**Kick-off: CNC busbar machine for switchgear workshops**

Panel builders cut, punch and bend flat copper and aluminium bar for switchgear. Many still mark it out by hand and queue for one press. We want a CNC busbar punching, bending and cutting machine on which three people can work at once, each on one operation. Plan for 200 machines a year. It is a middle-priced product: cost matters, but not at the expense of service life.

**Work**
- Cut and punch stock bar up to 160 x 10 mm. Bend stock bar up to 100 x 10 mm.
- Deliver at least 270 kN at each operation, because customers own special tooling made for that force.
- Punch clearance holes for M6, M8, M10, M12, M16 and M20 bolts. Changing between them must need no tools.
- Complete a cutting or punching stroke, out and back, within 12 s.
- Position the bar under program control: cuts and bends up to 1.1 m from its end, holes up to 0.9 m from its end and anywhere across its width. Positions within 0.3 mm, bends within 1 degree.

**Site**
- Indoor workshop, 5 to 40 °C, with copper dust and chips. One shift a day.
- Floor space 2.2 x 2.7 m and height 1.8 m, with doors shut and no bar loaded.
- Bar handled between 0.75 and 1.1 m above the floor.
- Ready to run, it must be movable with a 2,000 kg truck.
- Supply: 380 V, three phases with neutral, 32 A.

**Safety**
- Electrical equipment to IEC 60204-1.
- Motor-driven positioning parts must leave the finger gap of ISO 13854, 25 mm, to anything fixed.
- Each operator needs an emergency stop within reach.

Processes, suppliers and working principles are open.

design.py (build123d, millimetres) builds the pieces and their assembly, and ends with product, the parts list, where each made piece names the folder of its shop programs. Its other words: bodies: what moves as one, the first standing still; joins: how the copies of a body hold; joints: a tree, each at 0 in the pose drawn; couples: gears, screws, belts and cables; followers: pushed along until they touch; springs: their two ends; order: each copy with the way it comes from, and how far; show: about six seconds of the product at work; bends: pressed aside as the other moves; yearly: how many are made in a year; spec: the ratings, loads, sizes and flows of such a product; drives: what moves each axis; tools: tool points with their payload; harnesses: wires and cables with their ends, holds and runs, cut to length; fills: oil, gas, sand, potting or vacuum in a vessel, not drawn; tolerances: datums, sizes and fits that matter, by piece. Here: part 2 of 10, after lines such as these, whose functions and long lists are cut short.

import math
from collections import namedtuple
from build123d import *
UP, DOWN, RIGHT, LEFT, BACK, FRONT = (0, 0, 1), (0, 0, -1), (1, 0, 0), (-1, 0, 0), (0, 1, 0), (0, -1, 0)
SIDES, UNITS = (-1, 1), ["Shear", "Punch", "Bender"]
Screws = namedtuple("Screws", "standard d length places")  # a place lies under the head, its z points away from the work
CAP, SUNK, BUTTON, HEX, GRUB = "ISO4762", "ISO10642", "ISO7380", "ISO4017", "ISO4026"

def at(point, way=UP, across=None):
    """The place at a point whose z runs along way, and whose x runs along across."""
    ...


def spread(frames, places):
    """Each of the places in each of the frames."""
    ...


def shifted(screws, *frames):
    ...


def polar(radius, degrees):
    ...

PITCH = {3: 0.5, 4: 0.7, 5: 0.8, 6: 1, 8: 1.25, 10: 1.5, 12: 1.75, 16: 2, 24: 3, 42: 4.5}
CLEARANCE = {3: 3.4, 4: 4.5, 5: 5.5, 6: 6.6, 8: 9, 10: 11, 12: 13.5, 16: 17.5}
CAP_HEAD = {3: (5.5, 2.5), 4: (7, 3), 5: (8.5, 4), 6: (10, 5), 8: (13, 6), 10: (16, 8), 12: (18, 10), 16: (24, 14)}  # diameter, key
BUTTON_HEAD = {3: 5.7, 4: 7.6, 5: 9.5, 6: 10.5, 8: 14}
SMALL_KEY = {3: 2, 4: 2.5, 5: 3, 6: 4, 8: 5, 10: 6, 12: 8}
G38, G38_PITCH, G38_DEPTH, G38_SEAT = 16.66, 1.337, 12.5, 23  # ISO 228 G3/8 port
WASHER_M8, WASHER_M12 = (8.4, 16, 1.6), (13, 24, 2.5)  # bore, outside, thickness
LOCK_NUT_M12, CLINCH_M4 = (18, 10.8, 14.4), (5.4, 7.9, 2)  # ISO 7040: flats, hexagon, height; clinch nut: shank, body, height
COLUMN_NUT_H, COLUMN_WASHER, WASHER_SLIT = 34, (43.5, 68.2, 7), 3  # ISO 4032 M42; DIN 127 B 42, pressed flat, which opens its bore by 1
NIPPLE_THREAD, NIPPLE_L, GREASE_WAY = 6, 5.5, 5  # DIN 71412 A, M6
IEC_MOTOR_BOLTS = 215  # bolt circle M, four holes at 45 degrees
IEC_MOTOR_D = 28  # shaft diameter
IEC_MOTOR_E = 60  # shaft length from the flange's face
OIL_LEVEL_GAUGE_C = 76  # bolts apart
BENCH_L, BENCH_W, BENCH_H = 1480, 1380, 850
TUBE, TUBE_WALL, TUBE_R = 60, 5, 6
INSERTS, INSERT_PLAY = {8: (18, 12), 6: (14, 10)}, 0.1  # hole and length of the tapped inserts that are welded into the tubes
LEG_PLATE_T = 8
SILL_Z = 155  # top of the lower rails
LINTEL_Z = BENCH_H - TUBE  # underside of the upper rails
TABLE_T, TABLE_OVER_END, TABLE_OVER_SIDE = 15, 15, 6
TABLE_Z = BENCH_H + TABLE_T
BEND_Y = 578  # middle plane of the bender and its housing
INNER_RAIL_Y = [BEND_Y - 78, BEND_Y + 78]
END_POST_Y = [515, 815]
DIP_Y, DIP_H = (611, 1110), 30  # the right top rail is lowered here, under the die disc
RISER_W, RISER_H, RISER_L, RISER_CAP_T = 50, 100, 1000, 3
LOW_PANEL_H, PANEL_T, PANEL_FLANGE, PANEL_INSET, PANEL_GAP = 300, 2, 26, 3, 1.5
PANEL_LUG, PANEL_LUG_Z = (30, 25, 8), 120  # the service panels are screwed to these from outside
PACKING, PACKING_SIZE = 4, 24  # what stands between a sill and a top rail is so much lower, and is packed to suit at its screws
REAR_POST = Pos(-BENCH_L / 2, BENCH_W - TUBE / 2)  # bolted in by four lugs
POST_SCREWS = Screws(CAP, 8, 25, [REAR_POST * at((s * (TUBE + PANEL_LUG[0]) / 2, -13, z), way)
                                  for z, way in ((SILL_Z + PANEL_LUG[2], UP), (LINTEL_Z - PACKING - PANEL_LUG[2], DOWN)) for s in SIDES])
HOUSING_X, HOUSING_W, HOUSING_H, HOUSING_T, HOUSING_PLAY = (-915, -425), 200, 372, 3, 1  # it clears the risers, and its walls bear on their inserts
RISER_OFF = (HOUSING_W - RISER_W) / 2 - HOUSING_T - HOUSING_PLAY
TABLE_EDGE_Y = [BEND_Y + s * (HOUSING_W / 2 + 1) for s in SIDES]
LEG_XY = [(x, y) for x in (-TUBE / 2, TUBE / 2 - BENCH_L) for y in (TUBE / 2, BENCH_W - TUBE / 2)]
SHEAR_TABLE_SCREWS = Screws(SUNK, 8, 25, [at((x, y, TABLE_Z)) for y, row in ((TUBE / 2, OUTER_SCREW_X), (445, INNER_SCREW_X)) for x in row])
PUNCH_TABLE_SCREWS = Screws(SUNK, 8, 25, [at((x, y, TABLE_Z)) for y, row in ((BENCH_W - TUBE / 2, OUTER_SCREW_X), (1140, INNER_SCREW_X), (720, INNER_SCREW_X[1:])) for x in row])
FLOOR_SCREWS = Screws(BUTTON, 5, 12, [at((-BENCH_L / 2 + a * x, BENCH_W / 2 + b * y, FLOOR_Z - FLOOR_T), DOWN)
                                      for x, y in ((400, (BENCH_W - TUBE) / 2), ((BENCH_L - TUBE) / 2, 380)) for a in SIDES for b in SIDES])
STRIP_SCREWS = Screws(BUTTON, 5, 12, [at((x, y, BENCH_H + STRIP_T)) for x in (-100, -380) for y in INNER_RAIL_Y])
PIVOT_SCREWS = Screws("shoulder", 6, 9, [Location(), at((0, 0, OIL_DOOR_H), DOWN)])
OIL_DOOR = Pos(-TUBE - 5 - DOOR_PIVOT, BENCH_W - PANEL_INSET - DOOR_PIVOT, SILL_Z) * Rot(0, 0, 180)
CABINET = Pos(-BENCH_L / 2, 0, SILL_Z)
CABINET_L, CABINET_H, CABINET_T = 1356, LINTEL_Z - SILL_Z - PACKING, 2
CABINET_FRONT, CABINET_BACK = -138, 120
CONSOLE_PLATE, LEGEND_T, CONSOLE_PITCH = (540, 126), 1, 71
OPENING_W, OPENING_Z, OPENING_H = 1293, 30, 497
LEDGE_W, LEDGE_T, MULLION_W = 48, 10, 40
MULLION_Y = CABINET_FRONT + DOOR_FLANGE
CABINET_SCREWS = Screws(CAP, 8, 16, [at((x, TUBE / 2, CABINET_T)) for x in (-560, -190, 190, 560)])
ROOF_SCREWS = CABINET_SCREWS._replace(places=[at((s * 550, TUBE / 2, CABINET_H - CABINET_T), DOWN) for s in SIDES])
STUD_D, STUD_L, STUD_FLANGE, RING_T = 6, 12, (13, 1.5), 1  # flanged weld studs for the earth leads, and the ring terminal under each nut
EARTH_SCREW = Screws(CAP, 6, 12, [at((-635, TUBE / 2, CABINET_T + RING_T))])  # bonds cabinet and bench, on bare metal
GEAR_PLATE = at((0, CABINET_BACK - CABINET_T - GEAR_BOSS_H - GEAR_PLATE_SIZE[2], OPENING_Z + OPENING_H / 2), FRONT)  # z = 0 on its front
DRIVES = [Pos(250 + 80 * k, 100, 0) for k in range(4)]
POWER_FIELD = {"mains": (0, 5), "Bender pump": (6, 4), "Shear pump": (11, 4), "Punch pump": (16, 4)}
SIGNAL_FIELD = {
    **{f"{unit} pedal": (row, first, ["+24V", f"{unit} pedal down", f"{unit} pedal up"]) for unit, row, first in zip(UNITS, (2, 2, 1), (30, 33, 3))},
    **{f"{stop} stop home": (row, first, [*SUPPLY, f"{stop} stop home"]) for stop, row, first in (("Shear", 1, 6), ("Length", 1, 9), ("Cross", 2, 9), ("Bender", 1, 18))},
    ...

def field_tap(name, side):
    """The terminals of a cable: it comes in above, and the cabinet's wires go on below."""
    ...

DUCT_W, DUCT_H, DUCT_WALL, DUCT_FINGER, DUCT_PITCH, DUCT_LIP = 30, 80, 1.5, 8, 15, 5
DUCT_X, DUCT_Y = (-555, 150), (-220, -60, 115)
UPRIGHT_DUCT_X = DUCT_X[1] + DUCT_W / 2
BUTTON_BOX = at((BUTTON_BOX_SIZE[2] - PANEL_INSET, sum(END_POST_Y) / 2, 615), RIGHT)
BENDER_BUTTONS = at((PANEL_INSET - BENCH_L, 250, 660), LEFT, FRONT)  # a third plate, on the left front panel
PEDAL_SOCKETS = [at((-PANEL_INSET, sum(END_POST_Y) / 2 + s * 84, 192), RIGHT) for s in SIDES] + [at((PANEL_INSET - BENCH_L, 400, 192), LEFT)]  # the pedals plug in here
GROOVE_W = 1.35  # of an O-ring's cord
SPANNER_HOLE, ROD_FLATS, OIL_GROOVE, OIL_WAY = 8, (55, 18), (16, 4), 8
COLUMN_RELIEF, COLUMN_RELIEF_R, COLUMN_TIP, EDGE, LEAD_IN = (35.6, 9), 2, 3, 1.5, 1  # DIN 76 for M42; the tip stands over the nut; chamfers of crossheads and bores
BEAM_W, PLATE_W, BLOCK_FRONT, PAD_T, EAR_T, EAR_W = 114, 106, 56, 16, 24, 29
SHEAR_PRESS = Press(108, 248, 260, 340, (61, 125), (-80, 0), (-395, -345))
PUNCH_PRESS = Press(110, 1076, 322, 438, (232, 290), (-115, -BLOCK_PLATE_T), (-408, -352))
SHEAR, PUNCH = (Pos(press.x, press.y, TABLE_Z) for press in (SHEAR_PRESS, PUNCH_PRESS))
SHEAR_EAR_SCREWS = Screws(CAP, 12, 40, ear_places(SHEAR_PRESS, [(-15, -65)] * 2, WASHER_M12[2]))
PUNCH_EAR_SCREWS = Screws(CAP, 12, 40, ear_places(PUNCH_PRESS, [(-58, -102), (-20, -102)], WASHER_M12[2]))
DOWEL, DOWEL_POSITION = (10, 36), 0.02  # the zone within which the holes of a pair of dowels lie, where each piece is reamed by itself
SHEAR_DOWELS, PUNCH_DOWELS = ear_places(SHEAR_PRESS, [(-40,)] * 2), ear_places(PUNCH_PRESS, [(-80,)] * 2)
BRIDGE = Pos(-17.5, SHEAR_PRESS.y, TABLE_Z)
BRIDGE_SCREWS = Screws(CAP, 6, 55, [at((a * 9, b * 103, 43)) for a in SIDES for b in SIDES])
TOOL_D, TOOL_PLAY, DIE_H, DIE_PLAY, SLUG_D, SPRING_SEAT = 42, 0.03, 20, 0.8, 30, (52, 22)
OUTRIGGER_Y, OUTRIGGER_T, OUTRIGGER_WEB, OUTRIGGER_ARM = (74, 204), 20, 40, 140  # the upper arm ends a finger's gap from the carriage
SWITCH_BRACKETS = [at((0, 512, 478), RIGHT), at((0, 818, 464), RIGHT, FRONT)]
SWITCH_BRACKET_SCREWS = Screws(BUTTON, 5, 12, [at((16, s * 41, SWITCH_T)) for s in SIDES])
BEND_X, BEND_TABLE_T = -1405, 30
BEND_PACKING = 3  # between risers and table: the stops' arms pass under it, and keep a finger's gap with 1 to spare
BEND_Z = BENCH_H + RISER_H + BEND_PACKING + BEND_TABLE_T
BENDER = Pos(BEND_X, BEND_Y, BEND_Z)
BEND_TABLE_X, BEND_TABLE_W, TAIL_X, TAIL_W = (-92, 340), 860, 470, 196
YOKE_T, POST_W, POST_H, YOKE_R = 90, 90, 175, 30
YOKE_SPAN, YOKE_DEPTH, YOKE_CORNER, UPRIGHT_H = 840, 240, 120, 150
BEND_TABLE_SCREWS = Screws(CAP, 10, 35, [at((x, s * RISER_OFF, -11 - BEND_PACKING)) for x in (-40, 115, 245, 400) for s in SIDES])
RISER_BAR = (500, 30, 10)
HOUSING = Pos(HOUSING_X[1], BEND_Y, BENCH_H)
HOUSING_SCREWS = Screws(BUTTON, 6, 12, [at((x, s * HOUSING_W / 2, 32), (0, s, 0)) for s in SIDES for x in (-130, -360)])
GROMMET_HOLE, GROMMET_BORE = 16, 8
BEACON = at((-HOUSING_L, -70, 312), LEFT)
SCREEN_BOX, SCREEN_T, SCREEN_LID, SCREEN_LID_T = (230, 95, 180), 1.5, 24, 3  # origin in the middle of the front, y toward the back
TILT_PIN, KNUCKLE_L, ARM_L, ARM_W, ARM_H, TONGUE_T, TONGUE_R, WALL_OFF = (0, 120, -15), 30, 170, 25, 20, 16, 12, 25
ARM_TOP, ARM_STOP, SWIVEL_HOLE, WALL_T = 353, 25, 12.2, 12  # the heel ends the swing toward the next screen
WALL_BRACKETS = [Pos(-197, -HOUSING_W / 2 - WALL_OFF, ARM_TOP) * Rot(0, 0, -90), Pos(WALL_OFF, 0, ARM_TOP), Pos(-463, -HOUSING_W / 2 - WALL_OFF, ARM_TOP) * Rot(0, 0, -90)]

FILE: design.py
SCREEN_POSES = [(37, 105, 23), (10, 48, 20), (-86, 126, 25)]  # swing, turn and tilt: shear, punch, bender
SCREEN_RANGES = [([-62, 40], [-120, 52], [-67, 72]), ([-32, 76], [-60, 144], [-70, 69]), ([-3, 111], [-118, 72], [-65, 74])]
ARMS = [HOUSING * wall * Rot(0, 0, pose[0]) for wall, pose in zip(WALL_BRACKETS, SCREEN_POSES)]
KNUCKLES = [arm * Pos(ARM_L, 0, WASHER_M12[2] + ARM_W / 2) * Rot(0, 0, pose[1]) for arm, pose in zip(ARMS, SCREEN_POSES)]
SCREENS = [knuckle * Pos(0, -KNUCKLE_L, 0) * Rot(-pose[2], 0, 0) * Pos(*TILT_PIN).inverse() for knuckle, pose in zip(KNUCKLES, SCREEN_POSES)]
LUG_T, LUG_H, LUG_HOLE, LUG_HALF = 3, 44, 12.5, ARM_W / 2 + WASHER_M12[2]
WALL_SCREWS = Screws(SUNK, 6, 25, [at((WALL_T - WALL_OFF, s * 17, -7), RIGHT) for s in SIDES])
LID_SCREWS = Screws(BUTTON, 3, 6, [at((a * 90, SCREEN_BOX[1] - 16, b * SCREEN_BOX[2] / 2), (0, 0, b)) for b in SIDES for a in SIDES])
HANDLE_SPAN, HANDLE_H, HANDLE_Y = 170, 50, 30
HANDLE_SCREWS = Screws(CAP, 6, 12, [at((s * HANDLE_SPAN / 2, HANDLE_Y, SCREEN_T - SCREEN_BOX[2] / 2)) for s in SIDES])
SCREEN_GROMMET = at((0, 55, -SCREEN_BOX[2] / 2), DOWN)

# ---------------------------------------------------------------- servo stops: x along the screw from the bearing block, z = 0 underneath
STOP_W, STOP_H, STOP_FLOOR, STOP_WALL, STOP_SLOT, STOP_ROOF, STOP_AXIS = 80, 68, 7, 10, (40, 50), 3, 44
STOP_BLOCK_T, STOP_FLANGE_X, STOP_END_T, STOP_MOTOR_X, STOP_HOME = 20, -30, 16, -100, 48
BALL_SCREW_D, BALL_LEAD, SHOULDER_X = 16, 10, -6
FIXED_BEARING, FREE_BEARING = (12, 28, 8), (10, 26, 8)  # 7001 and 6000
BEARINGS_X, SPACER = SHOULDER_X - 2 * FIXED_BEARING[2], (12.1, 17, 8)  # the pair stands out of its block, and centres the servo's bracket; the spacer reaches 2 onto the thread
BEARING_NIP = 0.3  # the bracket stays so far off the block, so that its screws clamp the outer rings
BLOCK_BORE, BRACKET_BORE, COUPLING_ROOM, END_RECESS, NUT_BODY = 23, 24, 40, 22, 28
RAIL_SIZE, RAIL_PITCH, RAIL_ENDS, RAIL_BLOCK, RAIL_BLOCK_HOLES = (15, 10), 40, (5, 1), (58, 32, 16), 25  # miniature rail 15, long block
RAIL_SEAT, RAIL_RIB = (RAIL_SIZE[0] + 0.2, 3), 5  # the rail is pushed against one of two shoulders, which are milled straight in one cut, and lower than its blocks
SADDLE_Z, SADDLE_T, CARRIAGE_L, CARRIAGE_W = STOP_FLOOR + RAIL_BLOCK[2], 5, 50, 54
TWO_BLOCKS, LONG_SADDLE_L = [Pos(-8, 0), Pos(52, 0)], 100  # a finger's 238 N m at the servo's peak puts 4 kN on each of two blocks
CARRIAGE_DOWEL, CARRIAGE_DOWELS = (6, 12), [Pos(-16, s * 21, SADDLE_Z) for s in SIDES]  # they pass that moment on to the saddle
WING_L, WING_Y, WING_Z, CARRIAGE_WEB_Z = 120, (42, 54), (35, 62), (STOP_SLOT[0] + 1, STOP_SLOT[1] - 1)
CARRIAGE_NIPPLE, NUT_GREASE_WAY = at((7, WING_Y[1], sum(STOP_SLOT) / 2), BACK), 4  # outside the cover; it feeds the ball nut through the web
FINGER_T, FINGER_LIFT, FINGER_L, FINGER_W, FINGER_REACH, FINGER_TOE = 10, 1, 245, 114, 202, 45  # the shear's gauges from 25 to 1225 before the blade
BENDER_FINGER_L = 162  # it gauges from 67 to 1267 behind the bend
PUNCH_FINGER_L, PUNCH_FINGER_REACH, FINGER_TAPER = 396, 190, (110, 90)  # it gauges from 12 to 1012 before the punch, and its inner edge falls away past the turret's hub
SLEEVE_RECESS, FINGER_LIP = TOOL_D + 4, 1.5  # under the sleeve its tip is lower than the thinnest bar
STOP_ARM_SIZE, STOP_ARM_X, STOP_ARM_Y, STOP_ARM_END_T = (80, 40, 5), -1115, (700, 2080), 8
STOP_ARM = at((STOP_ARM_X, STOP_ARM_Y[0], BEND_Z + STOP_ARM_SIZE[1] / 2), BACK, LEFT)
STOP_ARM_END = STOP_ARM * Pos(0, 0, STOP_ARM_Y[1] - STOP_ARM_Y[0] + STOP_ARM_END_T)
CROSS_X, CROSS_Y, CROSS_DROP, CROSS_POST, CROSS_FINGER = 330, 965, 120, (-55, -17), (-14, 165)  # the post along the stop, the finger across it
CROSS_POST_T, CROSS_GROOVE = 12, 2  # the post stands in a groove of the yoke, and the finger sits on it by another
CROSS_YOKE_Z = (STOP_H + 2, STOP_H + 12)  # underside and top of the yoke, which spans the cover from wing to wing
CROSS_CORNER = 20  # the finger ends 55 from the punch, and passes hub and far column by a finger's gap, as its post does the ends of the slot
# For a hole near the leading end, a tongue is slid out from under the finger as far as the punch; the controller then keeps the stop on the near side of the punch
TONGUE_SIZE, TONGUE_TRAVEL, TONGUE_TIP, TONGUE_SINK = (14, 130, 4), 55, (4, 45), 2  # its tip: width, and length of the taper that clears the hub
TONGUE_SCREWS = Screws(BUTTON, 4, 8, [at((CROSS_POST[1] - TONGUE_SIZE[0] / 2, CROSS_FINGER[1] - TONGUE_SIZE[1] + y, CROSS_DROP + FINGER_LIFT + FINGER_T - TONGUE_SINK)) for y in (8, 48)])
Stop = namedtuple("Stop", "name place room travel stands feet")  # stands: how far the carriage is from home
STOPS = [Stop("shear stop", Pos(-1410, 370, TABLE_Z), 1335, 1200, 200, (120, 660, 1200)),
         Stop("length stop", Pos(-1346, 920, TABLE_Z), 1135, 1000, 350, (120, 570, 1020)),
         Stop("cross stop", Pos(CROSS_X, CROSS_Y, TABLE_Z - CROSS_DROP) * Rot(0, 0, 90), 485, 350, 0, [PUNCH_PRESS.y + y - CROSS_Y for y in OUTRIGGER_Y]),
         Stop("bender stop", Pos(STOP_ARM_X, 2055, BEND_Z + STOP_ARM_SIZE[1]) * Rot(0, 0, -90), 1335, 1200, 950, (120, 660, 1200))]
SHEAR_STOP, LENGTH_STOP, CROSS_STOP, BENDER_STOP = STOPS
STOP_FRAMES = [stop.place for stop in STOPS]
CARRIAGES = [stop.place * Pos(STOP_HOME + stop.stands, 0, 0) for stop in STOPS]
STOP_ENDS = [stop.place * Pos(stop.room, 0, 0) for stop in STOPS]
STOP_CORNERS = [(s * 35, z) for s in SIDES for z in (14, 56)]
STOP_BLOCK_SCREWS = Screws(CAP, 4, 40, [at((STOP_FLANGE_X, y, z), LEFT) for y, z in STOP_CORNERS])
STOP_END_SCREWS = Screws(CAP, 4, 20, [at((STOP_END_T - 4.5, y, z), RIGHT) for y, z in STOP_CORNERS])
SERVO_SIZE, SERVO_L, SERVO_FLANGE, SERVO_SPIGOT, SERVO_SHAFT = 60, 80, 7.5, 50, (14, 30)  # servo flange 60
SERVO = at((STOP_MOTOR_X, 0, STOP_AXIS), RIGHT, UP)  # its cable outlets lie toward -y
SERVOS = [stop.place * SERVO * Rot(0, 0, 180 if stop is CROSS_STOP else 0) for stop in STOPS]  # the cross stop's leads leave toward the press
SERVO_SCREWS = Screws(CAP, 5, 16, [at((*polar(35, 45 + 90 * k), -SERVO_FLANGE), DOWN) for k in range(4)])
SERVO_LEAD_Z = (-44, -66)  # motor, encoder
COUPLING, KEY_HOLE = SERVO * Pos(0, 0, SERVO_SHAFT[1]), 7  # a key reaches the coupling's screws through the bracket, a finger doesn't
COUPLING_SCREWS = Screws(CAP, 3, 10, [at((11.5, -4, z), FRONT) for z in (-6, 19)])
BALL_NUT = at((-CARRIAGE_L / 2, 0, STOP_AXIS), RIGHT)  # DIN 69051 nut 16
BALL_NUT_SCREWS = Screws(CAP, 5, 20, [at((*polar(19, a), -10), DOWN) for a in (0, 45, 135, 180)])
RAIL_BLOCK_SCREWS = Screws(SUNK, 3, 8, [at((a * RAIL_BLOCK_HOLES / 2, b * RAIL_BLOCK_HOLES / 2, SADDLE_Z + SADDLE_T)) for a in SIDES for b in SIDES])
CARRIAGE_SCREWS = Screws(CAP, 4, 35, [at((x, s * 21, SADDLE_Z + 35)) for x in (-4, 18) for s in SIDES])
WING_HOLES = [at((a * 45, b * sum(WING_Y) / 2, WING_Z[1] - 6)) for b in SIDES for a in SIDES]
FINGER_SCREWS = [Screws(CAP, 5, 55, WING_HOLES[:2]), Screws(CAP, 5, 55, WING_HOLES[2:])]  # toward -y, toward +y
CROSS_FINGER_SCREWS = Screws(CAP, 5, 55, [at((x, 0, CROSS_DROP + FINGER_LIFT + FINGER_T - 5.5)) for x in (CROSS_POST[0] + 7, CROSS_POST[1] - 7)])
CROSS_YOKE_SCREWS = Screws(CAP, 5, 35, [at((place.position.X, place.position.Y, WING_Z[0]), DOWN) for place in WING_HOLES])  # up through the wings
STOP_ARM_SCREWS = Screws(CAP, 10, 20, [at((STOP_ARM_X, y, BEND_Z + STOP_ARM_SIZE[2])) for y in (820, 900, 980)])
BUFFER_D, BUFFER_H = 10, (20, 10)  # at home, at the far end
BUFFER_STUDS = [Screws("stud", 4, 10, [at((0, -23.5, 25), RIGHT)]), Screws("stud", 4, 6, [at((0, -23.5, 25), LEFT)])]
STOP_LEDGE = 8  # the floor along both walls
HOME_SWITCH, HOME_SWITCH_SIZE = Pos(6, 23, STOP_LEDGE), (30, 12, 12)  # it senses the steel saddle, 3 above it
HOME_SWITCH_SCREWS = Screws(CAP, 3, 12, [HOME_SWITCH * at((x, 0, 7)) for x in (7, 15)])
HOME_LEAD, HOME_LEAD_HOLE = HOME_SWITCH * at((0, 0, 3), LEFT), 5.5  # leaves under the servo


def rail_screws(stop):
    """Every hole of the rail takes a screw, with 6.5 of thread."""
    return Screws(CAP, 3, 12, [at((x, 0, STOP_FLOOR + RAIL_SIZE[1] - 4.5)) for x in range(30, stop.room - 10, RAIL_PITCH)])


def foot_screws(stop):
    return Screws(CAP, 5, 16, [at((x, s * 23, STOP_LEDGE)) for x in stop.feet for s in SIDES])


# ---------------------------------------------------------------- power unit: origin under the middle of the tank
TANK_FOOT_T, TANK_X, TANK_Y = 8, -850, 970
TANK = Pos(TANK_X, TANK_Y, SILL_Z + TANK_FOOT_T)
TANK_SIZE, TANK_T, RIM_W, RIM_T, GASKET_T, LID_T, BEARER_OFF = (900, 500, 240), 3, 28, 12, 2, 12, 350
GASKET_FREE = 2.5  # the screws squeeze each gasket by a fifth
LID_Z = TANK_SIZE[2] + RIM_T + GASKET_T + LID_T
LID = TANK * Pos(0, 0, LID_Z)  # z = 0 on top of the lid
# With the rear post unbolted, the whole unit slides out on its bearers, 15 under the top rail: hooks hold its feet in front, and screws behind.
TANK_FOOT_L, TANK_HOOK_T, TANK_FOOT_SCREWS = TANK_SIZE[1] + 62, 12, Screws(CAP, 8, 20, [at((0, 269, 0))])
TANK_FEET = [TANK * Pos(s * BEARER_OFF, 0, 0) for s in SIDES]
TANK_LID_SCREWS = Screws(CAP, 8, 25, [at((x, s * 263, 0)) for x in (-450, -185, 85, 310, 450) for s in SIDES] + [at((s * 463, 0, 0)) for s in SIDES])
PUMP_SET_X = [-50, 220, -320]  # shear, punch, bender
BELL_T, BELL_L, BELL_D = 12, 107, 170  # its length leaves the coupling's 18 between the shafts, and each hub lies flush with its shaft's end
PUMP_SETS = [at((x, -105, GASKET_T + BELL_T), UP, LEFT) for x in PUMP_SET_X]  # z = 0 on the motor's flange, its shaft points down
MOTOR_BOLTS = Screws(HEX, 12, 55, [at((*polar(IEC_MOTOR_BOLTS / 2, 45 + 90 * k), -BELL_T - GASKET_T - LID_T), DOWN) for k in range(4)])  # they stay in the lid as studs
PUMP_SPIGOT, PUMP_FLANGE_T, PUMP_SHAFT = 25.4, 14, (10, 29)  # group 1, European flange
TAPER, TAPER_Z, PUMP_KEY, PUMP_NUT = 8, (8 - BELL_L, 19.5 - BELL_L), (2.4, 5.6), (7, 11, 5.5)  # its shaft: 1 in 8; key width and top; nut M7, which draws it up to carry 30 N m of the 19 needed
HUB_D, HUB_NOSE, HUB_RECESS, HUB_SEAT_Z = 55, (22, 5), 18, TAPER_Z[1] + 1  # jaw coupling 24
HUB_FACES, JAWS, JAW_H, SPIDER_HUB, SPIDER_ARM = (PUMP_SHAFT[1] - BELL_L, -IEC_MOTOR_E), 4, 16, 35, 9
SPIDER_T, SPIDER_EYE, SPIDER_PIP = 14, 27, 4  # pips on its arms keep it midway between the hubs
STRAINER = at((20, 0, 34), RIGHT)  # on the suction elbow, whose x points down into the oil
PUMP_SCREWS = Screws(CAP, 6, 25, [at((x, s * 26.2, -BELL_L - PUMP_FLANGE_T), DOWN) for x in (26.2, -45.7) for s in SIDES])
HUB_SCREW = Screws(GRUB, 6, 12, [at((IEC_MOTOR_D / 2 + 12, 0, -45), RIGHT)])
MANIFOLDS = [at((x, 140, GASKET_T), UP, LEFT) for x in PUMP_SET_X]  # gauges and relief valves stand behind the oil door and the rear panel
MANIFOLD_SIZE, SANDWICH_H, VALVE_H, NG6_BORE, GAUGE_WAY, WORK_Z = (100, 80, 70), 40, 46, 6.5, 4, 48
VALVE_Z = {name: MANIFOLD_SIZE[2] + k * SANDWICH_H for k, name in enumerate(("Relief valve", "Check valve", "Directional valve"))}
VALVE_PLUG_X, VALVE_PLUG_W = 59, 30  # EN 175301-803, form A
NG6_PORTS = {"P": (1.25, -10.4), "A": (-7.55, 0), "T": (1.25, 10.4), "B": (9.95, 0)}  # ISO 4401 size 03
NG6_BOLTS = [(-20.25, 15.5), (20.25, 16.25), (20.25, -16.25), (-20.25, -15.5)]
NG6_RING, NG6_RING_DEPTH = (9.8, 12.8, 1.78), 1.45  # the rectangular ring round each port, and its recess in the valve's underside
VALVE_SCREWS = Screws(CAP, 5, 130, [at((x, y, VALVE_Z["Directional valve"] + 40)) for x, y in NG6_BOLTS])
MANIFOLD_SCREWS = Screws(CAP, 8, 70, [at((a * 39, b * 30, MANIFOLD_SIZE[2] - 13)) for a in SIDES for b in SIDES])
WORK_PORTS = [at((s * MANIFOLD_SIZE[0] / 2, 0, WORK_Z), (s, 0, 0), BACK) for s in SIDES]  # A, B
ELBOW_RISE, ELBOW_REACH, ADAPTER_L = 24, 40, 30
FILTER, BREATHER = at((390, 50, GASKET_T), UP, LEFT), Pos(395, 190, 0)
BELL_HOLE, MANIFOLD_HOLE, FILTER_HOLE, FILTER_D, FILTER_EARS = BELL_D + 2, 38, 62, 74, (20, 106)
LIFTING_EYES, EYE_D, EYE_L = [Pos(x, y) for x, y in ((-415, 55), (410, -205), (-185, 215), (85, 215))], 12, 20.5
FILTER_SCREWS = Screws(CAP, 6, 20, [at((0, s * 45, 8)) for s in SIDES])
SIGHT_GLASS, DRAIN = at((370, TANK_SIZE[1] / 2, 180), BACK), at((270, TANK_SIZE[1] / 2, 26), BACK)
SIGHT_STUDS, DRAIN_BOSS_H = [SIGHT_GLASS * Pos(0, s * OIL_LEVEL_GAUGE_C / 2) for s in SIDES], 14
RETURN_Z, RETURN_PIPE, PIPE_SEAT = 23, (12, 15), 20  # 15 x 1.5 tube in ISO 8434-1 fittings, light series
PUMP_PORTS = [at((-10.5, s * 28, -BELL_L - 45), (0, s, 0), DOWN) for s in SIDES]  # pressure, suction
PRESSURE_PORT, RETURN_PORT = at((*NG6_PORTS["P"], 0), DOWN), at((NG6_PORTS["T"][0], MANIFOLD_SIZE[1] / 2, RETURN_Z), BACK)
GAUGE_PORT, FILTER_PORT = at((NG6_PORTS["P"][0], -MANIFOLD_SIZE[1] / 2, 45), FRONT), at((50, 0, RETURN_Z), RIGHT)
RETURN_REACH = (MANIFOLDS[0] * RETURN_PORT).position.Y - FILTER.position.Y
RETURN_LENGTHS = [PUMP_SET_X[1] - PUMP_SET_X[0] - 2 * PIPE_SEAT, (FILTER * FILTER_PORT).position.X - (MANIFOLDS[1] * RETURN_PORT).position.X - 2 * PIPE_SEAT]
BAFFLE_X, BAFFLE_SIZE = 330, (400, 170)  # between the return and the strainers
CLEAN_OUTS = [TANK * at((s * TANK_SIZE[0] / 2, 0, TANK_SIZE[2] / 2), (s, 0, 0)) for s in SIDES]  # one on each side of the baffle
CLEAN_OUT_BORE, CLEAN_OUT_D, CLEAN_OUT_RING_T, CLEAN_OUT_COVER_T = 140, 200, 12, 5
CLEAN_OUT_SCREWS = Screws(CAP, 8, 16, [at((*polar((CLEAN_OUT_BORE + CLEAN_OUT_D) / 4, 60 * k), CLEAN_OUT_RING_T + GASKET_T + CLEAN_OUT_COVER_T)) for k in range(6)])
TANK_STUD_X = 420
TANK_STUDS = [TANK * at((TANK_STUD_X, TANK_SIZE[1] / 2, 90), BACK), at((TANK_X + TANK_STUD_X, BENCH_W - TUBE, SILL_Z - TUBE / 2), FRONT)]  # the tank's earth lead

# ---------------------------------------------------------------- cable ways: glands, and two rods and a slotted bar under the shear table to tie to
ENTRY_D, ENTRY_PITCH, ENTRY_H, ENTRY_Z = 16, 1.5, 22, (590, 565, 600)  # power cables; the signal cables' two staggered rows
MAINS_D, MAINS_ENTRY_D = 18.5, 32
ENTRY_BORES = {"Cable gland": 8, "Signal gland": 5.6, "Sensor gland": 4.3}  # as they are closed on their cables


def back_entry(x, z=ENTRY_Z[0]):
    return at((x, CABINET_BACK, z), BACK)


CABINET_ENTRIES = {**{f"{unit} pump": back_entry(field_tap(f"{unit} pump", 1).place.position.X) for unit in UNITS},
                   **{name: back_entry(field_tap(name, 1).place.position.X, ENTRY_Z[1 + first % 2]) for name, (_, first, _) in SIGNAL_FIELD.items()},
                   **{f"{stop.name} {what}": back_entry(drive.position.X + s * 18) for stop, drive in zip(STOPS, DRIVES) for s, what in zip(SIDES, ("motor", "encoder"))}}
MAINS_GROMMET = at((CABINET_T - CABINET_L / 2, 90, ENTRY_Z[2]), RIGHT)
MAINS_ENTRY = at((PANEL_INSET - BENCH_L, MAINS_GROMMET.position.Y, SILL_Z + ENTRY_Z[2]), LEFT)
PANEL_ENTRIES = [at((PANEL_INSET - BENCH_L, y, z), LEFT) for y, z in ((339, 755), (339, 720), (415, 755), (780, 755), (780, 720), (943, 755))]  # motor, encoder, home switch
ARM_ENTRIES = [STOP_ARM_END * Pos(x, 0) for x in (24, 0, -24)]  # the bender stop's three cables run through its arm, and down through the table
ARM_EXITS = [at((STOP_ARM_X + STOP_ARM_SIZE[0] / 2, y, STOP_ARM.position.Z), RIGHT) for y in (720, 750, 780)]
TABLE_ENTRIES = [Pos(-1005, place.position.Y, TABLE_Z) for place in ARM_EXITS]
TAPPED_ENTRIES = ARM_ENTRIES + ARM_EXITS + TABLE_ENTRIES
CABLE_RODS, CABLE_ROD_D = [at((TUBE - BENCH_L, y, LINTEL_Z + 12), RIGHT) for y in (330, 410)], 10  # servo cables, others
TIE_BAR, TIE_BAR_Y, TIE_BAR_T, TIE_SLOT = Pos(CABINET.position.X, 445, LINTEL_Z), (-18, 45), 3, (12, 4)  # under the front inner rail; a slot on each side of each cable
TIE_SLOT_X = sorted({round(CABINET_ENTRIES[name].position.X + s * DUCT_PITCH / 2, 1) for name in (*POWER_FIELD, *SIGNAL_FIELD) if name not in ("mains", "Bender buttons") for s in SIDES})
PANEL_FACES = -PANEL_INSET - PANEL_T, PANEL_INSET + PANEL_T - BENCH_L
TIE_MOUNTS = {  # on each copy; a cable runs along the mount's x
    "Gear plate-1": spread([CABINET * GEAR_PLATE], [Pos(585, DUCT_Y[1]), at((UPRIGHT_DUCT_X, 225, 0), UP, BACK), Pos(-585, DUCT_Y[1])]),
    "Cabinet back-1": spread([CABINET], [back_entry(x, 465) for x in (-470, -240, -10)]),
    "Cabinet right end-1": [CABINET * at((CABINET_L / 2 - CABINET_T, -10, 255), LEFT)],
    "Cabinet front-1": spread([CABINET], [*[at((k * CONSOLE_PITCH / 2, 15, CABINET_H - CABINET_T), DOWN) for k in (-5, -1, 3)], at((UPRIGHT_DUCT_X, 55, CABINET_H - CABINET_T), DOWN, BACK)]),
    "Inner rail-1": [at((x, INNER_RAIL_Y[0] + y, LINTEL_Z), DOWN) for x, y in ((-1290, -10), (-1200, 10), (-330, -10), (-260, 10), (-190, -10))],
    "Inner rail-2": [at((x, INNER_RAIL_Y[1], LINTEL_Z), DOWN) for x in (-1370, -280)],
    "Middle panel-1": [at((PANEL_FACES[0], socket.position.Y, 440), LEFT, UP) for socket in PEDAL_SOCKETS[:2]],
    "Left front panel-1": [at((PANEL_FACES[1], PEDAL_SOCKETS[2].position.Y + 40, 500), RIGHT, UP)],
    "Shear post-1": [at((-TUBE, END_POST_Y[0], z), LEFT) for z in (700, 660)],
    "Punch post-1": [at((-TUBE / 2, END_POST_Y[1] + TUBE / 2, z), BACK) for z in (688, 661, 715, 634)],
    "Punch block-1": [PUNCH * at((36, 15 - PUNCH_PRESS.length / 2, PUNCH_PRESS.block[0]), DOWN)],
    "Punch table-1": [Pos(-1470, 968, TABLE_Z)],
    "Bender housing-1": [HOUSING * at((x, BEACON.position.Y, HOUSING_H - HOUSING_T), DOWN) for x in (-370, -120)] + [HOUSING * at((-250, HOUSING_T - HOUSING_W / 2, 265), BACK)],
    "Housing end-1": [HOUSING * at((-HOUSING_T, y, 110), LEFT, UP) for y in (-65, -5)],
    "Bender frame-1": [BENDER * at((YOKE_SPAN + POST_W, -33, -20), RIGHT, UP)]}

# ---------------------------------------------------------------- the bench's panels and tubes
Panel = namedtuple("Panel", "place width height rows sockets entries mains vents window buttons", defaults=((), (), (), False, None, None))  # origin in the middle of its foot, y inward; rows: flanges that are screwed, none on a service panel


def end_panel(side, y0, y1, height, rows, **openings):
    x = -PANEL_INSET if side > 0 else PANEL_INSET - BENCH_L
    return Panel(Pos(x, (y0 + y1) / 2, SILL_Z) * Rot(0, 0, 90 * side), y1 - y0 - 2 * PANEL_GAP, height, rows, **openings)


def lug_screws(panel):
    x = panel.width / 2 + PANEL_GAP - PANEL_LUG[0] / 2
    return Screws(BUTTON, 5, 12, [at((s * x, 0, z), FRONT) for s in SIDES for z in (PANEL_LUG_Z, panel.height - PANEL_LUG_Z)])


def panel_screws(panel):
    flanges = [(PANEL_T, UP), (panel.height - PANEL_T, DOWN)][:panel.rows]
    return Screws(BUTTON, 5, 12, [at((s * max(panel.width / 2 - 40, 10), 17, z), way) for z, way in flanges for s in SIDES])


BAY_H = LINTEL_Z - SILL_Z
PANELS = {"Shear bay panel": end_panel(1, TUBE, END_POST_Y[0] - TUBE / 2, LOW_PANEL_H, 1),
          "Middle panel": end_panel(1, END_POST_Y[0] + TUBE / 2, END_POST_Y[1] - TUBE / 2, BAY_H - PACKING, 2, sockets=PEDAL_SOCKETS[:2], window=BUTTON_BOX),
          "Punch bay panel": end_panel(1, END_POST_Y[1] + TUBE / 2, BENCH_W - TUBE, LOW_PANEL_H, 1),
          "Left front panel": end_panel(-1, TUBE, INNER_RAIL_Y[0] - TUBE / 2, BAY_H, 0, sockets=PEDAL_SOCKETS[2:], entries=PANEL_ENTRIES[:3], mains=[MAINS_ENTRY], buttons=BENDER_BUTTONS),
          "Left rear panel": end_panel(-1, INNER_RAIL_Y[1] + TUBE / 2, BENCH_W - TUBE, BAY_H, 0, entries=PANEL_ENTRIES[3:], vents=True),
          "Left middle panel": end_panel(-1, INNER_RAIL_Y[0] + TUBE / 2, INNER_RAIL_Y[1] - TUBE / 2, BAY_H - 10, 1),
          "Rear panel": Panel(Pos((TUBE / 2 - 1.5 * BENCH_L) / 2, BENCH_W - PANEL_INSET, SILL_Z) * Rot(0, 0, 180), (BENCH_L - 3 * TUBE) / 2 - 2 * PANEL_GAP, BAY_H, 0, vents=True)}
MULLION = Panel(Pos(0, MULLION_Y, OPENING_Z), MULLION_W, OPENING_H, 2)  # in the cabinet
Tube = namedtuple("Tube", "length places w h", defaults=(TUBE, TUBE))  # z along it, y up


def along_x(x0, x1, ys, z, *section):
    return Tube(x1 - x0, [at((x0, y, z), RIGHT) for y in ys], *section)


def along_y(y0, y1, xs, z, *section):
    return Tube(y1 - y0, [at((x, y0, z), BACK, LEFT) for x in xs], *section)


def upright(z0, z1, spots):
    return Tube(z1 - z0, [Pos(x, y, z0) for x, y in spots])


HIGH, LOW, X_RIGHT, X_LEFT = BENCH_H - TUBE / 2, SILL_Z - TUBE / 2, -TUBE / 2, TUBE / 2 - BENCH_L
TUBES = {"Leg": upright(LEG_PLATE_T, BENCH_H - LEG_PLATE_T, LEG_XY),
         "Front top rail": along_x(TUBE - BENCH_L, -TUBE, [TUBE / 2], HIGH),
         "Front sill": along_x(TUBE - BENCH_L, -TUBE, [TUBE / 2], LOW),
         "Rear top rail": along_x(TUBE - BENCH_L, -TUBE, [BENCH_W - TUBE / 2], HIGH),
         "Rear sill": along_x(TUBE - BENCH_L, -TUBE, [BENCH_W - TUBE / 2], LOW),
         "Right sill": along_y(TUBE, BENCH_W - TUBE, [X_RIGHT], LOW),
         "Left sill": along_y(TUBE, BENCH_W - TUBE, [X_LEFT], LOW),
         "Shear top rail": along_y(TUBE, DIP_Y[0], [X_RIGHT], HIGH),
         "Turret rail": along_y(*DIP_Y, [X_RIGHT], LINTEL_Z + DIP_H / 2, TUBE, DIP_H),
         "Punch top rail": along_y(DIP_Y[1], BENCH_W - TUBE, [X_RIGHT], HIGH),
         "Shear under rail": along_y(TUBE, END_POST_Y[0] - TUBE / 2, [X_RIGHT], HIGH - TUBE),
         "Punch under rail": along_y(END_POST_Y[1] + TUBE / 2, BENCH_W - TUBE, [X_RIGHT], HIGH - TUBE),
         "Left front rail": along_y(TUBE, INNER_RAIL_Y[0] - TUBE / 2, [X_LEFT], HIGH),
         "Left rear rail": along_y(INNER_RAIL_Y[1] + TUBE / 2, BENCH_W - TUBE, [X_LEFT], HIGH),
         "Shear post": upright(SILL_Z, LINTEL_Z, [(X_RIGHT, END_POST_Y[0])]),
         "Punch post": upright(SILL_Z, LINTEL_Z, [(X_RIGHT, END_POST_Y[1])]),
         "Left post": upright(SILL_Z, BENCH_H, [(X_LEFT, y) for y in INNER_RAIL_Y]),
         "Rear post": upright(SILL_Z, LINTEL_Z - PACKING, [(REAR_POST.position.X, REAR_POST.position.Y)]),
         "Inner rail": along_x(TUBE - BENCH_L, -TUBE, INNER_RAIL_Y, HIGH),
         "Tank bearer": along_y(TUBE, BENCH_W - TUBE, [TANK_X + s * BEARER_OFF for s in SIDES], LOW),
         "Front riser": along_x(RISER_CAP_T - BENCH_L, RISER_L - BENCH_L, [BEND_Y - RISER_OFF], BENCH_H + RISER_H / 2, RISER_W, RISER_H),
         "Rear riser": along_x(RISER_CAP_T - BENCH_L, RISER_L - BENCH_L, [BEND_Y + RISER_OFF], BENCH_H + RISER_H / 2, RISER_W, RISER_H)}


BENCH_SCREWS = [STRIP_SCREWS, FLOOR_SCREWS, shifted(BEND_TABLE_SCREWS, BENDER), shifted(SWITCH_BRACKET_SCREWS, *SWITCH_BRACKETS),
                *[shifted(panel_screws(panel), panel.place) for panel in PANELS.values()]]
# Screws that are thicker than the tubes' wall hold in inserts; each with the thickness that it clamps.
INSERT_SCREWS = [(SHEAR_TABLE_SCREWS, TABLE_T), (PUNCH_TABLE_SCREWS, TABLE_T), (shifted(CABINET_SCREWS, CABINET), CABINET_T), (shifted(ROOF_SCREWS, CABINET), CABINET_T + PACKING),
                 (shifted(TANK_FOOT_SCREWS, *TANK_FEET), TANK_FOOT_T), (shifted(HOUSING_SCREWS, HOUSING), HOUSING_T), (shifted(EARTH_SCREW, CABINET), CABINET_T + RING_T),
                 (shifted(PIVOT_SCREWS, OIL_DOOR), 0), (POST_SCREWS._replace(places=POST_SCREWS.places[:2]), PANEL_LUG[2]),
                 (POST_SCREWS._replace(places=POST_SCREWS.places[2:]), PANEL_LUG[2] + PACKING)]


def in_tube(tube, frame, place):
    x, y, z = (frame.inverse() * place).position
    return abs(x) < tube.w / 2 and abs(y) < tube.h / 2 and 0 < z < tube.length

def tube_behind(place):
    """The copy of the tube whose wall lies behind a place."""
    return next((f"{name}-{n}" for name, tube in TUBES.items() for n, frame in enumerate(tube.places, 1) if in_tube(tube, frame, place * Pos(0, 0, -TUBE_WALL / 2))), None)


# ================================================================ features
CUT = Mode.SUBTRACT
FROM_FOOT = (Align.CENTER, Align.CENTER, Align.MIN)
ACROSS = {"X": Plane.YZ, "Y": Plane.XZ, "Z": Plane.XY}


def both(size):
    return -size / 2, size / 2


def block(x, y, z, mode=Mode.ADD):
    """A box between two values on each axis."""
    with Locations((sum(x) / 2, sum(y) / 2, sum(z) / 2)):
        Box(abs(x[1] - x[0]), abs(y[1] - y[0]), abs(z[1] - z[0]), mode=mode)


def rod(d, z0, z1, places=(Location(),), mode=Mode.ADD):
    with Locations(*[place * Pos(0, 0, min(z0, z1)) for place in places]):
        Cylinder(d / 2, abs(z1 - z0), align=FROM_FOOT, mode=mode)


def hole(d, z0, z1, places=(Location(),)):
    rod(d, z0, z1, places, CUT)


def outline(corners):
    """A sketch through corners (u, v), or (u, v, radius) where they are rounded."""
    with BuildSketch() as sketch:
        with BuildLine():
            Polyline(*[corner[:2] for corner in corners], close=True)
        make_face()
        for u, v, radius in (corner for corner in corners if len(corner) == 3):
            fillet(sketch.vertices().sort_by_distance((u, v, 0))[0], radius)
    return sketch.sketch


def prism(corners, axis, start, end, mode=Mode.ADD):
    """An outline drawn across an axis (X: y, z; Y: x, z; Z: x, y), extruded along it."""
    way = Vector(*[float(axis == name) for name in "XYZ"])
    extrude(Pos(way * start) * (ACROSS[axis] * outline(corners)), amount=end - start, dir=way, mode=mode)


def oblong(u, v):
    return [(u[0], v[0]), (u[1], v[0]), (u[1], v[1]), (u[0], v[1])]


def rounded(u, v, radius):
    return [(*corner, radius) for corner in oblong(u, v)]


def mirrored(half):
    """An outline that is symmetric about u = 0."""
    return half + [(-corner[0], *corner[1:]) for corner in reversed(half)]


def flanked(side):
    """An outline that is symmetric about v = 0."""
    return side + [(u, -v, *radius) for u, v, *radius in reversed(side)]


def turned(corners, mode=Mode.ADD):
    """An outline (radius, z) revolved about z."""
    revolve(Plane.XZ * outline(corners), Axis.Z, mode=mode)


def folded(line, t):
    """The section of sheet t thick that lies left of a line, bent with an inside radius of t."""
    points = [Vector(*point) for point in line]
    ways = [(b - a).normalized() for a, b in zip(points, points[1:])]
    lefts = [Vector(-way.Y, way.X) for way in ways]
    near, far = [], []
    for k, point in enumerate(points):
        a, b = lefts[max(k - 1, 0)], lefts[min(k, len(lefts) - 1)]
        other, turn = point + (a + b) * (t / (1 + a.dot(b))), a.cross(b).Z
        radii = [(), ()] if abs(turn) < 1e-9 else [(2 * t,), (t,)] if turn > 0 else [(t,), (2 * t,)]
        near.append((point.X, point.Y, *radii[0]))
        far.append((other.X, other.Y, *radii[1]))
    return near + far[::-1]


def hexagon(flats, z0, z1, mode=Mode.ADD):
    prism([polar(flats / math.sqrt(3), 60 * k) for k in range(6)], "Z", z0, z1, mode)


def tapped(screws, *frames):
    """Tapped holes, two pitches deeper than the screws reach."""
    hole(screws.d, 0, -screws.length - 2 * PITCH[screws.d], spread(frames or [Location()], screws.places))


def tapped_from_behind(screws, wall):
    """Tapped holes that a tool reaches only through the wall behind them."""
    end = -screws.length - 2 * PITCH[screws.d]
    tapped(screws)
    hole(CLEARANCE[screws.d], end, end - wall, screws.places)


def tap_drill(d, pitch):
    return round(d - pitch, 1)


def threaded(d, pitch, depth, places):
    """Blind threads; the tap drill goes two pitches further."""
    hole(d, 0, -depth, places)
    hole(tap_drill(d, pitch), 0, -depth - 2 * pitch, places)


def blind(screws, *frames):
    """Tapped holes that end in the metal."""
    pitch = PITCH[screws.d]
    threaded(screws.d, pitch, screws.length + 2 * pitch, spread(frames or [Location()], screws.places))


def lead_in(d, places, size=LEAD_IN):
    """Chamfers on the mouths of bores."""
    with Locations(*spread(places, [Pos(0, 0, -size)])):
        Cone(d / 2, d / 2 + size, size, align=FROM_FOOT, mode=CUT)


def groove(floor, z, width, *radius):
    """A groove round the outside, from z upward; a radius rounds the corners of its floor."""
    turned([(floor / 2, z, *radius), (floor, z), (floor, z + width), (floor / 2, z + width, *radius)], CUT)


def ring_groove(ring, z, more=0):
    """Floor, start and width of the groove for an O-ring that lies at z."""
    bore, cord = ring
    return bore, z - GROOVE_W * cord / 2, GROOVE_W * cord + more


def grease_ways(places, depth):
    """Tapped for a nipple or plug, and drilled on."""
    hole(NIPPLE_THREAD, 1, -9, places)
    hole(GREASE_WAY, 0, -depth, places)


def counterbore_d(d):
    return CAP_HEAD[d][0] + (1 if d < 8 else 2)


def cleared(screws, *frames, sink=0):
    """Clearance holes, countersunk for sunk heads, or counterbored up to sink above the head's seat."""
    places, d = spread(frames or [Location()], screws.places), screws.d
    hole(CLEARANCE[d], 0, -screws.length, places)
    if screws.standard == SUNK:
        with Locations(*[place * Pos(0, 0, -0.62 * d) for place in places]):
            Cone(d / 2, 1.12 * d, 0.62 * d, align=FROM_FOOT, mode=CUT)
    if sink:
        hole(counterbore_d(d), 0, sink, places)


def oil_ports(places, depth):
    """G3/8 ports with a spot face, drilled on to a depth."""
    hole(G38_SEAT, 0, 3, places)
    threaded(G38, G38_PITCH, G38_DEPTH, places)
    hole(OIL_WAY, 0, -depth, places)


# ================================================================ standard parts
def make_screw(screws):
    d, length = screws.d, screws.length
    with BuildPart() as screw:
        shank = [(0, -length), (0.4 * d, -length), (d / 2, 0.1 * d - length)]
        if screws.standard == CAP:
            head, key = CAP_HEAD[d]
            turned(shank + [(d / 2, 0), (head / 2, 0), (head / 2, 0.9 * d), (head / 2 - 0.1 * d, d), (0, d)])
            hexagon(key, 0.45 * d, d, CUT)
        elif screws.standard == SUNK:
            turned(shank + [(d / 2, -0.62 * d), (1.12 * d, 0), (0, 0)])
            hexagon(SMALL_KEY[d], -0.44 * d, 0, CUT)
        elif screws.standard == BUTTON:
            r = BUTTON_HEAD[d] / 2
            turned(shank + [(d / 2, 0), (r, 0), (r, 0.1 * d), (0.6 * r, 0.55 * d, 0.3 * d), (0, 0.55 * d)])
            hexagon(SMALL_KEY[d], 0.2 * d, d, CUT)
        elif screws.standard == HEX:
            turned(shank + [(d / 2, 0), (0, 0)])
            hexagon(1.5 * d, 0, 0.625 * d)
        else:
            turned(shank + [(d / 2, 0), (0, 0)])
            hexagon(d / 2, -d / 2, 0, CUT)
    return screw.part


def make_nut(d, flats, height):
    with BuildPart() as nut:
        hexagon(flats, 0, height)
        r, edge = flats / 2, min(0.06 * flats, height / 4)
        turned([(d / 2, 0), (r - 0.2, 0), (1.16 * r, edge), (1.16 * r, height - edge), (r - 0.2, height), (d / 2, height)], Mode.INTERSECT)
    return nut.part


def make_lock_nut():
    flats, body, height = LOCK_NUT_M12
    with BuildPart() as nut:
        add(make_nut(12, flats, body))
        turned([(6, body), (8.4, body), (8.4, height, 1.2), (6, height)])
    return nut.part


def make_clinch_nut():
    shank, body, height = CLINCH_M4
    with BuildPart() as nut:
        rod(shank, -0.9, 0)
        rod(body, 0, height)
        hole(4, -0.9, height)
    return nut.part


def make_ring(bore, outside, height):
    """A washer, spacer or seal."""
    with BuildPart() as ring:
        rod(outside, 0, height)
        hole(bore, 0, height)
    return ring.part


def make_inner_ring(bore, outside, width):
    return make_ring(bore, bore + 0.32 * (outside - bore), width)


def make_outer_ring(bore, outside, width):
    return make_ring(bore + 0.32 * (outside - bore) + 0.1, outside, width)


def make_dowel(d, length):
    with BuildPart() as dowel:
        rod(d, 0, length)
        chamfer(dowel.edges().filter_by(GeomType.CIRCLE), 0.08 * d)
    return dowel.part


def make_o_ring(bore, cord):
    with BuildPart() as ring:
        Torus((bore + cord) / 2, cord / 2)
    return ring.part


def make_grease_nipple():
    r, body, top = NIPPLE_THREAD / 2, 3, 10.5
    with BuildPart() as nipple:
        turned([(0, -NIPPLE_L), (r - 0.6, -NIPPLE_L), (r, 0.6 - NIPPLE_L), (r, body), (2.45, 4.4), (2.45, 5.8), (3.25, 6.8), (3.25, 7.9), (1.6, top), (0, top)])
        prism([polar(7 / math.sqrt(3), 30 + 60 * k) for k in range(6)], "Z", 0, body)
        hole(2.5, -NIPPLE_L, body)
        hole(2, top - 0.5, top)
        with Locations((0, 0, top - 0.9)):
            Sphere(0.9)  # the ball that closes it
    return nipple.part


def make_grommet(sheet, bore=GROMMET_BORE, seat=GROMMET_HOLE):
    with BuildPart() as grommet:
        r, neck = bore / 2, seat / 2
        turned([(r, 3), (neck + 3, 3, 2), (neck + 3, 0), (neck, 0), (neck, -sheet), (neck + 1.5, -sheet), (neck - 1, -sheet - 3), (r, -sheet - 3)])
    return grommet.part


def make_cable_entry(d, bore):
    with BuildPart() as gland:
        turned([(0, -8), (d / 2, -8), (d / 2, 6), (d / 2 + 1, 6), (d / 2 + 1, ENTRY_H, 4), (0, ENTRY_H)])
        for z in ((0, 5), (7, 14)):
            hexagon(round(1.17 * d), *z)
        hole(bore, -8, ENTRY_H)
    return gland.part


def make_spring_washer(bore, outside, height):
    with BuildPart() as washer:
        add(make_ring(bore, outside, height))
        fillet(washer.edges().filter_by(GeomType.CIRCLE), 1)
        block((0, outside), both(WASHER_SLIT), (0, height), CUT)
    return washer.part


def make_earth_stud():
    with BuildPart() as stud:
        rod(STUD_FLANGE[0], 0, STUD_FLANGE[1])
        rod(STUD_D, 0, STUD_L)
    return stud.part


# ================================================================ bench
def make_tube(name):
    """A sawn tube of the bench, tapped or drilled for inserts where screws end in it; the bending table's pass through to the riser bar."""
    size = TUBES[name]
    inward = size.places[0].inverse()
    with BuildPart() as tube:
        with BuildSketch():
            RectangleRounded(size.w, size.h, TUBE_R)
            RectangleRounded(size.w - 2 * TUBE_WALL, size.h - 2 * TUBE_WALL, TUBE_R - TUBE_WALL, mode=CUT)
        extrude(amount=size.length)
        for screws in BENCH_SCREWS:
            if mine := [place for place in screws.places if in_tube(size, size.places[0], place * Pos(0, 0, -screws.length))]:
                (cleared if screws.d == BEND_TABLE_SCREWS.d else tapped)(screws._replace(places=mine), inward)
        for d, (seat, length) in INSERTS.items():
            if mine := [inward * place for place in PLACES[f"Tube insert M{d}"] if tube_behind(place) == f"{name}-1"]:
                hole(seat, 0, -length, mine)
    return tube.part


def make_leg_plate():
    with BuildPart() as plate:
        prism(rounded(both(TUBE), both(TUBE), TUBE_R), "Z", 0, LEG_PLATE_T)
        hole(SHEAR_TABLE_SCREWS.d, 0, LEG_PLATE_T)  # tapped for the table; at the foot it vents the leg
    return plate.part


def make_tube_insert(d):
    seat, length = INSERTS[d]
    r = (seat - INSERT_PLAY) / 2
    with BuildPart() as insert:  # the chamfer takes the weld
        turned([(d / 2, -length), (r, -length), (r, -2), (r - 2, 0), (d / 2, 0)])
    return insert.part


def make_panel_lug():
    w, h, t = PANEL_LUG
    with BuildPart() as lug:
        block(both(w), both(h), (-PANEL_T - t, -PANEL_T))
        hole(FASTENERS["Service panel screw"].d, -PANEL_T - t, 0)
    return lug.part


def make_post_lug():
    w, h, t = PANEL_LUG
    with BuildPart() as lug:
        block(both(w), both(h), (-t, 0))
        hole(CLEARANCE[POST_SCREWS.d], -t, 0)
    return lug.part


def make_packing_shim():
    """Slotted, so that it slides in past its screw."""
    slot = CLEARANCE[POST_SCREWS.d]
    with BuildPart() as shim:
        prism(rounded(both(PACKING_SIZE), both(PACKING_SIZE), 2), "Z", -PACKING, 0)
        hole(slot, -PACKING, 0)
        block(both(slot), (0, PACKING_SIZE), (-PACKING, 0), CUT)
    return shim.part


def make_cable_rod():
    with BuildPart() as part:
        rod(CABLE_ROD_D, 0, BENCH_L - 2 * TUBE)
    return part.part


def make_tie_bar():
    with BuildPart() as bar:
        with BuildSketch():
            add(outline(rounded((TIE_SLOT_X[0] - 12, TIE_SLOT_X[-1] + 12), TIE_BAR_Y, 5)))
            with Locations(*[(x, 0) for x in TIE_SLOT_X]):
                SlotOverall(*TIE_SLOT, rotation=90, mode=CUT)
        extrude(amount=-TIE_BAR_T)
    return bar.part


def make_riser_bar():
    """Welded in under the riser's top wall; the bending table's screws hold in it."""
    (length, width, t), start, top = RISER_BAR, RISER_CAP_T - BENCH_L - BEND_X, -BEND_TABLE_T - BEND_PACKING - TUBE_WALL
    with BuildPart() as bar:
        block((start, start + length), both(width), (top - t, top))
        hole(BEND_TABLE_SCREWS.d, top - t, top, [Pos(place.position.X, 0) for place in BEND_TABLE_SCREWS.places[::2]])
    return bar.part


def make_riser_packing():
    """Lies on the riser's flat, as far as the bending table reaches."""
    z = (-BEND_TABLE_T - BEND_PACKING, -BEND_TABLE_T)
    with BuildPart() as packing:
        block((RISER_CAP_T - BENCH_L - BEND_X, TAIL_X), both(RISER_W - 2 * TUBE_R), z)
        hole(CLEARANCE[BEND_TABLE_SCREWS.d], *z, [Pos(place.position.X, 0) for place in BEND_TABLE_SCREWS.places[::2]])
    return packing.part


def make_riser_cap():
    with BuildPart() as cap:
        prism(rounded(both(RISER_W), both(RISER_H), TUBE_R), "Z", -RISER_CAP_T, 0)
    return cap.part


def pad(press, corners, screws, dowels):
    with BuildPart() as plate:
        prism(corners, "X", -press.x, PAD_T - press.x)
        tapped(screws)
        hole(DOWEL[0], 0, -EAR_T - PAD_T, dowels)
    return plate.part


def make_shear_pad():
    half = SHEAR_PRESS.length / 2 + EAR_W + 5
    return pad(SHEAR_PRESS, rounded((-half, half), (SHEAR_PRESS.block[0] - 8, -1), 2), SHEAR_EAR_SCREWS, SHEAR_DOWELS)


def make_punch_pad():
    half, foot, dip, step = PUNCH_PRESS.length / 2 + EAR_W + 5, PUNCH_PRESS.block[0] - 8, LINTEL_Z + DIP_H - TABLE_Z, DIP_Y[1] - PUNCH_PRESS.y
    return pad(PUNCH_PRESS, [(-half, foot), (half, foot), (half, -1), (step, -1), (step, dip, 8), (-half, dip)], PUNCH_EAR_SCREWS, PUNCH_DOWELS)


def make_shear_table():
    with BuildPart() as table:
        prism(rounded((-BENCH_L - TABLE_OVER_END, 0), (-TABLE_OVER_SIDE, TABLE_EDGE_Y[0]), 4), "Z", -TABLE_T, 0)
        inward = Pos(0, 0, -TABLE_Z)
        cleared(SHEAR_TABLE_SCREWS, inward)
        tapped(foot_screws(SHEAR_STOP)._replace(length=25), inward * SHEAR_STOP.place)
        tapped(BRIDGE_SCREWS._replace(length=60), inward * BRIDGE)
    return table.part
